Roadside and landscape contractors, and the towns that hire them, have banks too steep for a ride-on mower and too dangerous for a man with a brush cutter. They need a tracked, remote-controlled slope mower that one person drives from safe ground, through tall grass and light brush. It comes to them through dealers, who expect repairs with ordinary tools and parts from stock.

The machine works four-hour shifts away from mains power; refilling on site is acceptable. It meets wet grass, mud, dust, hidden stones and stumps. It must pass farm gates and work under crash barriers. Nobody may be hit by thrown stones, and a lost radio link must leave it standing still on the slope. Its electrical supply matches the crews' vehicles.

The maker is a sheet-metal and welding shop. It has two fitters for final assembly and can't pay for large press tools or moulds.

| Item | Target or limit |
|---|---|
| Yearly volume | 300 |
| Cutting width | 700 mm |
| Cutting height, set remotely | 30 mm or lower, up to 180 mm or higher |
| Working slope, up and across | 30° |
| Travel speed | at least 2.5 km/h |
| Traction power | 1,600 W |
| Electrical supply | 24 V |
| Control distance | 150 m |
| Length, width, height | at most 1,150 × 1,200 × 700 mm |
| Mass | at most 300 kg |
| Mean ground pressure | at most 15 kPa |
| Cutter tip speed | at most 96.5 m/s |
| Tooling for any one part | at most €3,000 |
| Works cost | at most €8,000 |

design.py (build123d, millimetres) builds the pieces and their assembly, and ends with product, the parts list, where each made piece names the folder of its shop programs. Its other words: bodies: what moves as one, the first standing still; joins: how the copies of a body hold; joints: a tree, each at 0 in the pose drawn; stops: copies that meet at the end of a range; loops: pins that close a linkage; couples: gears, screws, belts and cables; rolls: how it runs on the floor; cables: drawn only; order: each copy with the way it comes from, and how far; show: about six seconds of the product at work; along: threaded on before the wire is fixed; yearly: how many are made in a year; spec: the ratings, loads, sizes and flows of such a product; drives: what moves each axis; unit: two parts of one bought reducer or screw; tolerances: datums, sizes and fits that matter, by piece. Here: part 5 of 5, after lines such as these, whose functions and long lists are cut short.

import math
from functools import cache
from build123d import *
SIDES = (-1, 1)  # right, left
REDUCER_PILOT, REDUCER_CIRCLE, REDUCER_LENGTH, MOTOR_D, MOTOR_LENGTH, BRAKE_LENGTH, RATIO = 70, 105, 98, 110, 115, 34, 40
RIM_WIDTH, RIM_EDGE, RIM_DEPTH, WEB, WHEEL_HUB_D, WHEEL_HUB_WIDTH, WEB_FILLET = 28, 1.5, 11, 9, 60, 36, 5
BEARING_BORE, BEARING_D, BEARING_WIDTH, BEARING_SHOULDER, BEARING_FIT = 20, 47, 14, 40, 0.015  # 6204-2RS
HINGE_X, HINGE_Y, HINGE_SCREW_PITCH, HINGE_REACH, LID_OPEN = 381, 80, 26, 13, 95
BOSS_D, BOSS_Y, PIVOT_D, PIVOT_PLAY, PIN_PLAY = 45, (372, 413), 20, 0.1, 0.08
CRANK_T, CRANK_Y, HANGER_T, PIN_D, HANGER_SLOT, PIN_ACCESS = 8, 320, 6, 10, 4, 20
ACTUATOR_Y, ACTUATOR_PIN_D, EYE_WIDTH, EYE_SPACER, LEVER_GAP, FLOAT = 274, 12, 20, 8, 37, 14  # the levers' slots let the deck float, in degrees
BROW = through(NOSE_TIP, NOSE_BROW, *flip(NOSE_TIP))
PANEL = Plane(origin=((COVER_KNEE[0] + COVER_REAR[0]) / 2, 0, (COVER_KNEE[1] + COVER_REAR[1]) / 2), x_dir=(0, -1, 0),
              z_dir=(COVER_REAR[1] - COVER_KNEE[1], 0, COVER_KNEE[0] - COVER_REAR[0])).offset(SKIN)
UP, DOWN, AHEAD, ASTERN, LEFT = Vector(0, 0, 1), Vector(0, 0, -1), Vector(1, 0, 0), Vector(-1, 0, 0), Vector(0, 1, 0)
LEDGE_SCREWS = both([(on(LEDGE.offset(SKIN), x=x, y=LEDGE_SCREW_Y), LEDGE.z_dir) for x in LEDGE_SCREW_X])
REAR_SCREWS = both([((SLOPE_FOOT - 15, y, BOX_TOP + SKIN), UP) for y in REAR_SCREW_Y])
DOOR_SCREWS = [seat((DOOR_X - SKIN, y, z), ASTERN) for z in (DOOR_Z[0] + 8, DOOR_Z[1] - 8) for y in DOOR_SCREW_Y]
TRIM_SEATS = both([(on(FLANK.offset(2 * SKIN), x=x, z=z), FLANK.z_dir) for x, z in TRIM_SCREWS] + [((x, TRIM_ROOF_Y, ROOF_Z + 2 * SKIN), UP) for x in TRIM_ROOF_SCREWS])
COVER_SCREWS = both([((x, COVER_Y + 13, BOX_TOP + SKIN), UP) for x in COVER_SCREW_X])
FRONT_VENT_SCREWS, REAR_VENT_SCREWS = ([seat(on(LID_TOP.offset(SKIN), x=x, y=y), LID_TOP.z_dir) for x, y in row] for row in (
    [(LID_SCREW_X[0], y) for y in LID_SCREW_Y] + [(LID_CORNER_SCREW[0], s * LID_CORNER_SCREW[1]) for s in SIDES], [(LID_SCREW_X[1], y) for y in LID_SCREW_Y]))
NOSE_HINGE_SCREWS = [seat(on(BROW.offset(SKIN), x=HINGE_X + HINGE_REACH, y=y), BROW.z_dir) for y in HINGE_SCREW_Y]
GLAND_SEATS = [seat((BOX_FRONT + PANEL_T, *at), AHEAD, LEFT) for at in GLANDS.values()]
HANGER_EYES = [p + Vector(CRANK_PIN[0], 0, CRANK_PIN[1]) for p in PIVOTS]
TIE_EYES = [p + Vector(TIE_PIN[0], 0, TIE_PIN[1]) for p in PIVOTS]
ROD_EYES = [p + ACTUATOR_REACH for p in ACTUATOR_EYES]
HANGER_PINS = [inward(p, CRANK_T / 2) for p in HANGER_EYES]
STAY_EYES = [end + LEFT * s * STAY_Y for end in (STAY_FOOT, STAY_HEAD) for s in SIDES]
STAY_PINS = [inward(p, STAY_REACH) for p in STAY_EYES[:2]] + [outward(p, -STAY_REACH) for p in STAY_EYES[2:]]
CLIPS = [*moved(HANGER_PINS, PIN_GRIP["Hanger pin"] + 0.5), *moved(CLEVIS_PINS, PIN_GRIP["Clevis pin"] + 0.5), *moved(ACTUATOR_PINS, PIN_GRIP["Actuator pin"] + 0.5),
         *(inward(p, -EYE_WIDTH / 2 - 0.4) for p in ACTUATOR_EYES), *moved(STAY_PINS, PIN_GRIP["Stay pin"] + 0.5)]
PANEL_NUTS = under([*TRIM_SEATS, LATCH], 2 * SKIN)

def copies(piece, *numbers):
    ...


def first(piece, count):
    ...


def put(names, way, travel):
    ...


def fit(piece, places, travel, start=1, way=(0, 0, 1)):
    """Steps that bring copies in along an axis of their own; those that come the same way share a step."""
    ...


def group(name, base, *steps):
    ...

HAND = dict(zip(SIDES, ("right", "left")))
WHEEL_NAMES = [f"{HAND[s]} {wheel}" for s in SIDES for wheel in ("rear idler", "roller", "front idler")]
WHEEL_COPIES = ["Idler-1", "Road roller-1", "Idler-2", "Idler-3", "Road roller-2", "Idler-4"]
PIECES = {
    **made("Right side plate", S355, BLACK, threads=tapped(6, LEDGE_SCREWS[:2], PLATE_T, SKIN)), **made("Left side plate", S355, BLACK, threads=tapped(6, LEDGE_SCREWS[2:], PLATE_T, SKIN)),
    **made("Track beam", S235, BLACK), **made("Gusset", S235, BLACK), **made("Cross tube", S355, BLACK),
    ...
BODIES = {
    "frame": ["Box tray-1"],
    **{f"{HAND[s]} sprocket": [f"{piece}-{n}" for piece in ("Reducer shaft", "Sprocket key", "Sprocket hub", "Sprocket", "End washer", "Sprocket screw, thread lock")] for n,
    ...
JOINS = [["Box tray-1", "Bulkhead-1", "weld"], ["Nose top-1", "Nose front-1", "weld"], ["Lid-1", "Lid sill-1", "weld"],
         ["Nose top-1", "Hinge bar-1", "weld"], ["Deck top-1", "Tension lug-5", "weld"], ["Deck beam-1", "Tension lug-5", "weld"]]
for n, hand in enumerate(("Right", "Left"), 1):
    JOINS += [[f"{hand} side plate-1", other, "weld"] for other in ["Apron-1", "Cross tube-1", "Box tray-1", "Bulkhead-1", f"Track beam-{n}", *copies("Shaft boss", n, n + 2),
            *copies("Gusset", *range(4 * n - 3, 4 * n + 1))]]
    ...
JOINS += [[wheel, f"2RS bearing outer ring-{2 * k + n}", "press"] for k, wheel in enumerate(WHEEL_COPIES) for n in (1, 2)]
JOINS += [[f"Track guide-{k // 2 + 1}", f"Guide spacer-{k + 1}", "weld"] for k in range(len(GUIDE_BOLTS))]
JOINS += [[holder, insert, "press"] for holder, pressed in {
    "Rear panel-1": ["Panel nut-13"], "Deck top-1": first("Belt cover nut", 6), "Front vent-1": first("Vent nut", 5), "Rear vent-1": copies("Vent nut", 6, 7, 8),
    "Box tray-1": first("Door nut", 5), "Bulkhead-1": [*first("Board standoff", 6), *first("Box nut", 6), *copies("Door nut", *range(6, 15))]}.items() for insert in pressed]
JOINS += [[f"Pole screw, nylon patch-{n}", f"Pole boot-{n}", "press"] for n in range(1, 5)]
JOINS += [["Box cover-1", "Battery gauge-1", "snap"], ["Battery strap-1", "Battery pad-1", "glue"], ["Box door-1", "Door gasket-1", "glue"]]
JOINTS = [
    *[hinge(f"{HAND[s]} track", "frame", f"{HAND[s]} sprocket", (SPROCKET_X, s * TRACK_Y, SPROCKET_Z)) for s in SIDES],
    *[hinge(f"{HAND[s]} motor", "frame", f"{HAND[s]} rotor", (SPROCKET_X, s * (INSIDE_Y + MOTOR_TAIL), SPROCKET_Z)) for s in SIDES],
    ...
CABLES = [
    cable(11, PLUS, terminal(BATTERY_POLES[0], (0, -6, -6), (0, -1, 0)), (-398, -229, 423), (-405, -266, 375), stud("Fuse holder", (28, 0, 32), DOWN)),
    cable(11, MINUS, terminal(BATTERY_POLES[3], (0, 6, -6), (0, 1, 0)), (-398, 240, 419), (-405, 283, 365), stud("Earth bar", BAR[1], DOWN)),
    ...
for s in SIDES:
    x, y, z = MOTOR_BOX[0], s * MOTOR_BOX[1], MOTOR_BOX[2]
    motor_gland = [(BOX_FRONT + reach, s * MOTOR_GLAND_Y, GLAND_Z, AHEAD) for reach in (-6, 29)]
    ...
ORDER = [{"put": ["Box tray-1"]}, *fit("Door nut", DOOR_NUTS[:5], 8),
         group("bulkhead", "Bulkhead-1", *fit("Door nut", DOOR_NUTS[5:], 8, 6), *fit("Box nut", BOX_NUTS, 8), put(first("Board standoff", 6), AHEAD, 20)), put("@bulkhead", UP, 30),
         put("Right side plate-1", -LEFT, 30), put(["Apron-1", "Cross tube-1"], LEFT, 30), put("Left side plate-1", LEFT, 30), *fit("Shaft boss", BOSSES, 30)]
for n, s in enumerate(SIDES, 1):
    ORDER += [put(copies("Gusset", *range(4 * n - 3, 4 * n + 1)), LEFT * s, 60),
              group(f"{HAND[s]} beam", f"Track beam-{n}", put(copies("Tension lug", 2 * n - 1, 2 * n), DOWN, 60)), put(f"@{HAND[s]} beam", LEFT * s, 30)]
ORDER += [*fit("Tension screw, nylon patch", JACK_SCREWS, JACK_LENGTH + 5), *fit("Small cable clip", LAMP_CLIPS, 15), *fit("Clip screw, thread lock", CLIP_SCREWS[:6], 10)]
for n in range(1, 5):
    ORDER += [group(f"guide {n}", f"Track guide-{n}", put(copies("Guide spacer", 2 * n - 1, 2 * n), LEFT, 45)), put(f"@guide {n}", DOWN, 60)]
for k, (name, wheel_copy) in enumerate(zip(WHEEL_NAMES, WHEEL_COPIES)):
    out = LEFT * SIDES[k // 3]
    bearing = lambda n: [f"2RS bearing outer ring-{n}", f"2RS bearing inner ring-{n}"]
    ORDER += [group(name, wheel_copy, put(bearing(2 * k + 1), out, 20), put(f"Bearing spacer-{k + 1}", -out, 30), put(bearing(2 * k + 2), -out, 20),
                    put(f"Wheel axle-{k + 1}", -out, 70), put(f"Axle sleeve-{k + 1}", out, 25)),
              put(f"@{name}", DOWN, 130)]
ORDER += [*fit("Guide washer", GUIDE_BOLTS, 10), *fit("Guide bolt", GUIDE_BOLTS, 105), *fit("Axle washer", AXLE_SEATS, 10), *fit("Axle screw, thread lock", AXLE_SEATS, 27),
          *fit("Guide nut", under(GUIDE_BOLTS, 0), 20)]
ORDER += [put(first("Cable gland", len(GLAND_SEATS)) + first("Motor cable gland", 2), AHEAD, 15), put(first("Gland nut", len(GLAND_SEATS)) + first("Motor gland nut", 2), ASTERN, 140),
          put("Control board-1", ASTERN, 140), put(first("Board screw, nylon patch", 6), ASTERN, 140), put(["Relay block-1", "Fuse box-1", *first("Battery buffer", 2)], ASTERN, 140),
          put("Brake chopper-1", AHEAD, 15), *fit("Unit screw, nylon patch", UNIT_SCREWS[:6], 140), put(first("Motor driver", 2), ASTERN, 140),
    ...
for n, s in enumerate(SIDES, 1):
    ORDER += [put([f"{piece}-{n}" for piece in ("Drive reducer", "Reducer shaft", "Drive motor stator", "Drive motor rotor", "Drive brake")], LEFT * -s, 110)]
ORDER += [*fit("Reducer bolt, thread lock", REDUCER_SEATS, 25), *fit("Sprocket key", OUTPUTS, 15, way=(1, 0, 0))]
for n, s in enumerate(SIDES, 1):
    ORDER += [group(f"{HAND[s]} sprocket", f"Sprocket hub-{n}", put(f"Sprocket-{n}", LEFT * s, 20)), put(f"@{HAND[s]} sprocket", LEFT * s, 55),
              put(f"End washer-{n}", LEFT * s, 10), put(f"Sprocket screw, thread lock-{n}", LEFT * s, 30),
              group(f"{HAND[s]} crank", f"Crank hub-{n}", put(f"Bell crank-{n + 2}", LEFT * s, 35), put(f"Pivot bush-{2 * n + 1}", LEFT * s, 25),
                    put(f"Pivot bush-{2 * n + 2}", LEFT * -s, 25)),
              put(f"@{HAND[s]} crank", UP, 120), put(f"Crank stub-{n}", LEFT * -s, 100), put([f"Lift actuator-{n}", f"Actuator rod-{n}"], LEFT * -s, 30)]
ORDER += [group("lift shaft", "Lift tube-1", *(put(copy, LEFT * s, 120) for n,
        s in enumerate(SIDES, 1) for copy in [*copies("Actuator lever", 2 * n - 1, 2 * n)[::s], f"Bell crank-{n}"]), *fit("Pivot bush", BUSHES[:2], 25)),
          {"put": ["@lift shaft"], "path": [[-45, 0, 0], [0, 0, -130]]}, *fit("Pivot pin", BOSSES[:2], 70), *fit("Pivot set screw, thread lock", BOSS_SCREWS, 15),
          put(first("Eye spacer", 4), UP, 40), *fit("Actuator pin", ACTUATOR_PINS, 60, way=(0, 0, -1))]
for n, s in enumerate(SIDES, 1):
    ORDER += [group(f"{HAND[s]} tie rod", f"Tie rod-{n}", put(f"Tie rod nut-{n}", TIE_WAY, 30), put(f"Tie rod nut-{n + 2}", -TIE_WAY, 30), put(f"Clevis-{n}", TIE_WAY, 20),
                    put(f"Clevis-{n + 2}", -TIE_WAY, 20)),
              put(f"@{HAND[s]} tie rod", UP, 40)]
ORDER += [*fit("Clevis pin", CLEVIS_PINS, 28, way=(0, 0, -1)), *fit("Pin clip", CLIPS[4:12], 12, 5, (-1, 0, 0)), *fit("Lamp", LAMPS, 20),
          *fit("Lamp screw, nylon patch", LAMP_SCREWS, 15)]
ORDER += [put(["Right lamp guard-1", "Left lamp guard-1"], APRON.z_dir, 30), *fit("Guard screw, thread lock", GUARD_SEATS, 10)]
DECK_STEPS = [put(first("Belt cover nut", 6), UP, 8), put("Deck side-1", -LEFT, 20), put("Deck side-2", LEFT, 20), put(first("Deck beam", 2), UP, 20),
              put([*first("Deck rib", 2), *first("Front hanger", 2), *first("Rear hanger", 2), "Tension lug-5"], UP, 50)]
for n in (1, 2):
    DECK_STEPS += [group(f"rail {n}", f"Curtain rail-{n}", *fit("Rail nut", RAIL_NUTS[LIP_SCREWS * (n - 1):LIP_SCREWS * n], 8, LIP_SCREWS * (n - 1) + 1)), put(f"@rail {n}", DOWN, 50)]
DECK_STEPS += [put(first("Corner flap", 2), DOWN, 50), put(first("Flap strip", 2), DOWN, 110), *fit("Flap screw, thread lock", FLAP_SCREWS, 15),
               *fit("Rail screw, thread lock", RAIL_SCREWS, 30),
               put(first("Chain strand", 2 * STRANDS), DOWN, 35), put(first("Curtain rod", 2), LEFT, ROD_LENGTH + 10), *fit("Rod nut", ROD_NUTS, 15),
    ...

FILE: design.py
# The deck is pinned while the frame is still open above; the rear pins pass the holes in the side plates
ORDER += [group("deck", "Deck top-1", *DECK_STEPS), put("@deck", DOWN, 600), *fit("Hanger pin", HANGER_PINS, 90, way=(0, 0, -1)), *fit("Pin clip", CLIPS[:4], 12, 1, (-1, 0, 0)),
          {"put": ["Track-1"], "in_place": "wound"}, {"put": ["Track-2"], "in_place": "wound"},  # levered on with the front idlers drawn back
          group("front vent", "Front vent-1", put(first("Vent nut", 5), DOWN, 8)), group("rear vent", "Rear vent-1", put(copies("Vent nut", 6, 7, 8), DOWN, 8)),
          group("lid", "Lid-1", put("Right lid brim-1", -LEFT, 20), put("Left lid brim-1", LEFT, 20), put("Lid sill-1", DOWN, 20),
                put(copies("Stay lug", 3, 4), DOWN, 20), put("@rear vent", (-20, 0, -1), 70), *fit("Vent screw, thread lock", REAR_VENT_SCREWS, 12, 6),
                *fit("Stay pin", STAY_PINS[2:], 30, 3, (0, 0, -1)), *fit("Stay spacer", STAY_PINS[2:], 25, 3),
                *(put([f"Gas spring-{n}", f"Gas spring rod-{n}"], LEFT * s, 18) for n, s in enumerate(SIDES, 1)), *fit("Pin clip", CLIPS[14:], 12, 15, (-1, 0, 0))),
          # Lid and gas springs go onto the hood on the bench, where it is open below
          group("hood", "Nose top-1", put("Hinge bar-1", -BROW.z_dir, 20), put("Nose front-1", AHEAD, 30), put("Right lower panel-1", -LEFT, 30), put("Left lower panel-1", LEFT, 30),
                put(["Right mesh panel-1", "Left mesh panel-1"], ASTERN, 60), put("Rear panel-1", ASTERN, 40), put(first("Stay lug", 2), DOWN, 20), *fit("Panel nut", PANEL_NUTS, 8),
                put([*first("Hinge fixed leaf", 2), *first("Hinge moving leaf", 2)], -BROW.z_dir, 20), *fit("Hinge screw, thread lock", NOSE_HINGE_SCREWS, 10),
                put("@lid", UP, 100), put(first("Stay spacer", 2), DOWN, 30), *fit("Stay pin", STAY_PINS[:2], 30, 1, (0, 0, -1)), *fit("Pin clip", CLIPS[12:14], 12, 13, (-1, 0, 0)),
                put("@front vent", AHEAD, 120), *fit("Vent screw, thread lock", FRONT_VENT_SCREWS, 12), put(first("Sill screw, thread lock", 4), UP, 10), put("Latch screw-1", UP, 70)),
          put("@hood", (68, 0, 86), 300), *fit("Hood screw, thread lock", LEDGE_SCREWS, 240), *fit("Hood screw, thread lock", REAR_SCREWS, 15, 5),
          group("box cover", "Box cover-1", put([f"{piece}-1" for piece in ("Emergency stop button", "Battery gauge", "Generator lamp", "Overvoltage switch")], PANEL.z_dir, 45),
                put([*copies("Gland nut", len(GLAND_SEATS) + 2, len(GLAND_SEATS) + 3), "Switch nut-1"], -PANEL.z_dir, 40)), put("@box cover", UP, 120),
          put("Right shoulder panel-1", (0, -1, 1), 20), put("Left shoulder panel-1", (0, 1, 1), 20), *fit("Panel screw, thread lock", TRIM_SEATS + COVER_SCREWS, 12),
          group("door", "Box door-1", put("Door gasket-1", AHEAD, 20)), put("@door", ASTERN, 30), *fit("Door screw, nylon patch", DOOR_SCREWS, 15)]

product = {
    "name": "Tracked radio-controlled slope mower robot",
    "yearly": 300,
    "pieces": PIECES,
    "bodies": BODIES,
    "joins": JOINS,
    "joints": JOINTS,
    "loops": [*({"between": pair, "at": at, "axis": LEFT} for n, s in enumerate(SIDES) for pair, at in (
        ([f"{HAND[s]} tie rod", f"{HAND[s]} crank"], TIE_EYES[2 + n]), ([f"{HAND[s]} rod", "lift shaft"], ROD_EYES[n]), ([f"{HAND[s]} stay", "lid"], STAY_EYES[2 + n]))),
        *({"between": ["deck", f"{HAND[s]} crank"], "at": at, "axis": LEFT, "type": "slot", "along": AHEAD} for s, at in zip(SIDES, HANGER_EYES[2:]))],
    "stops": [{"joint": "lid", "at": LID_OPEN, "between": ["Gas spring-1", "Gas spring rod-1"]}],
    "couples": [*[{"follows": f"{HAND[s]} motor", "drive": f"{HAND[s]} track", "ratio": RATIO, "between": [f"Drive motor rotor-{n}", f"Reducer shaft-{n}"], "unit": True} for n,
                  s in enumerate(SIDES, 1)],
                *[{"follows": name, "drive": f"{HAND[SIDES[k // 3]]} track", "between": [copy, f"Sprocket-{k // 3 + 1}"], "belt": f"Track-{k // 3 + 1}"} for k,
                  (name, copy) in enumerate(zip(WHEEL_NAMES, WHEEL_COPIES))],
                {"follows": "generator", "drive": "blade", "between": ["Generator pulley-1", "Crank pulley-1"], "belt": "Belt-1"},
                {"follows": "carburettor", "drive": "throttle", "ratio": 1, "cable": True}],
    "drives": [*[{"joint": f"{HAND[s]} track", "by": [f"Drive motor stator-{n}", f"Drive motor rotor-{n}"], "rated": 87, "peak": 190, "speed": 450, "brake": True} for n,
                 s in enumerate(SIDES, 1)],
               {"joint": "lift", "by": ["Lift actuator-1", "Actuator rod-1"], "rated": 260, "peak": 330, "speed": 6, "brake": True},
               {"joint": "blade", "by": ["Engine block-1", "Crankshaft-1"], "rated": 26, "peak": 30, "speed": 15600, "brake": True},
               {"joint": "throttle", "by": ["Throttle servo-1", "Servo arm-1"], "rated": 1, "peak": 2.5, "speed": 120}],
    "rolls": {"along": [1, 0, 0], "wheels": [[f"{HAND[s]} track", f"Sprocket-{n}"] for n, s in enumerate(SIDES, 1)], "driven_by": "right track"},
    "cables": CABLES,
    "order": ORDER,
    "show": [{"move": {"throttle": 30, "blade": 720, "lift": -32}, "seconds": 1.5}, {"move": {"right track": 360, "left track": 360, "blade": 3600}, "seconds": 3, "steady": True},
             {"move": {"lift": 0, "throttle": 0, "blade": 4320}, "seconds": 1.5}],
    "tolerances": {**{name: {"general": "ISO 2768-mK", "features": [{"at": [0, 0, s * (WHEEL_HUB_WIDTH - BEARING_WIDTH) / 2], "size": "JS6",
            "ra": 1.6} for s in SIDES]} for name in ("Idler", "Road roller")},
                   "Wheel axle": {"general": "ISO 2768-mK", "features": [{"at": [BEARING_BORE / 2, 0, 0], "size": "h7", "ra": 0.8}]},
                   **{name: {"general": "ISO 2768-mK", "features": [{"at": [0, 0, 9], "size": "H7", "ra": 1.6}]} for name in ("Sprocket hub", "Blade hub", "Crank pulley",
                           "Generator pulley", "Shaft boss")},
                   **{name: {"general": "ISO 2768-mK", "features": [{"at": [(PIVOT_D - PIVOT_PLAY) / 2, 0, 9], "size": "h8", "ra": 1.6}]} for name in ("Pivot pin", "Crank stub")},
                   **{name: {"general": "ISO 2768-mK", "features": [{"at": [(d - PIN_PLAY) / 2, 0, 5], "size": "h9"}]}
                      for name, d in (("Hanger pin", PIN_D), ("Clevis pin", PIN_D), ("Stay pin", PIN_D), ("Actuator pin", ACTUATOR_PIN_D))}},
    "spec": {"size": [None, 1090, 610], "grams": 246000, "volts": 24, "watts": 1600,
             "loads": [*({"joint": f"{HAND[s]} track", "newton_metres": 190} for s in SIDES), {"joint": "blade", "newton_metres": 30}]},
}
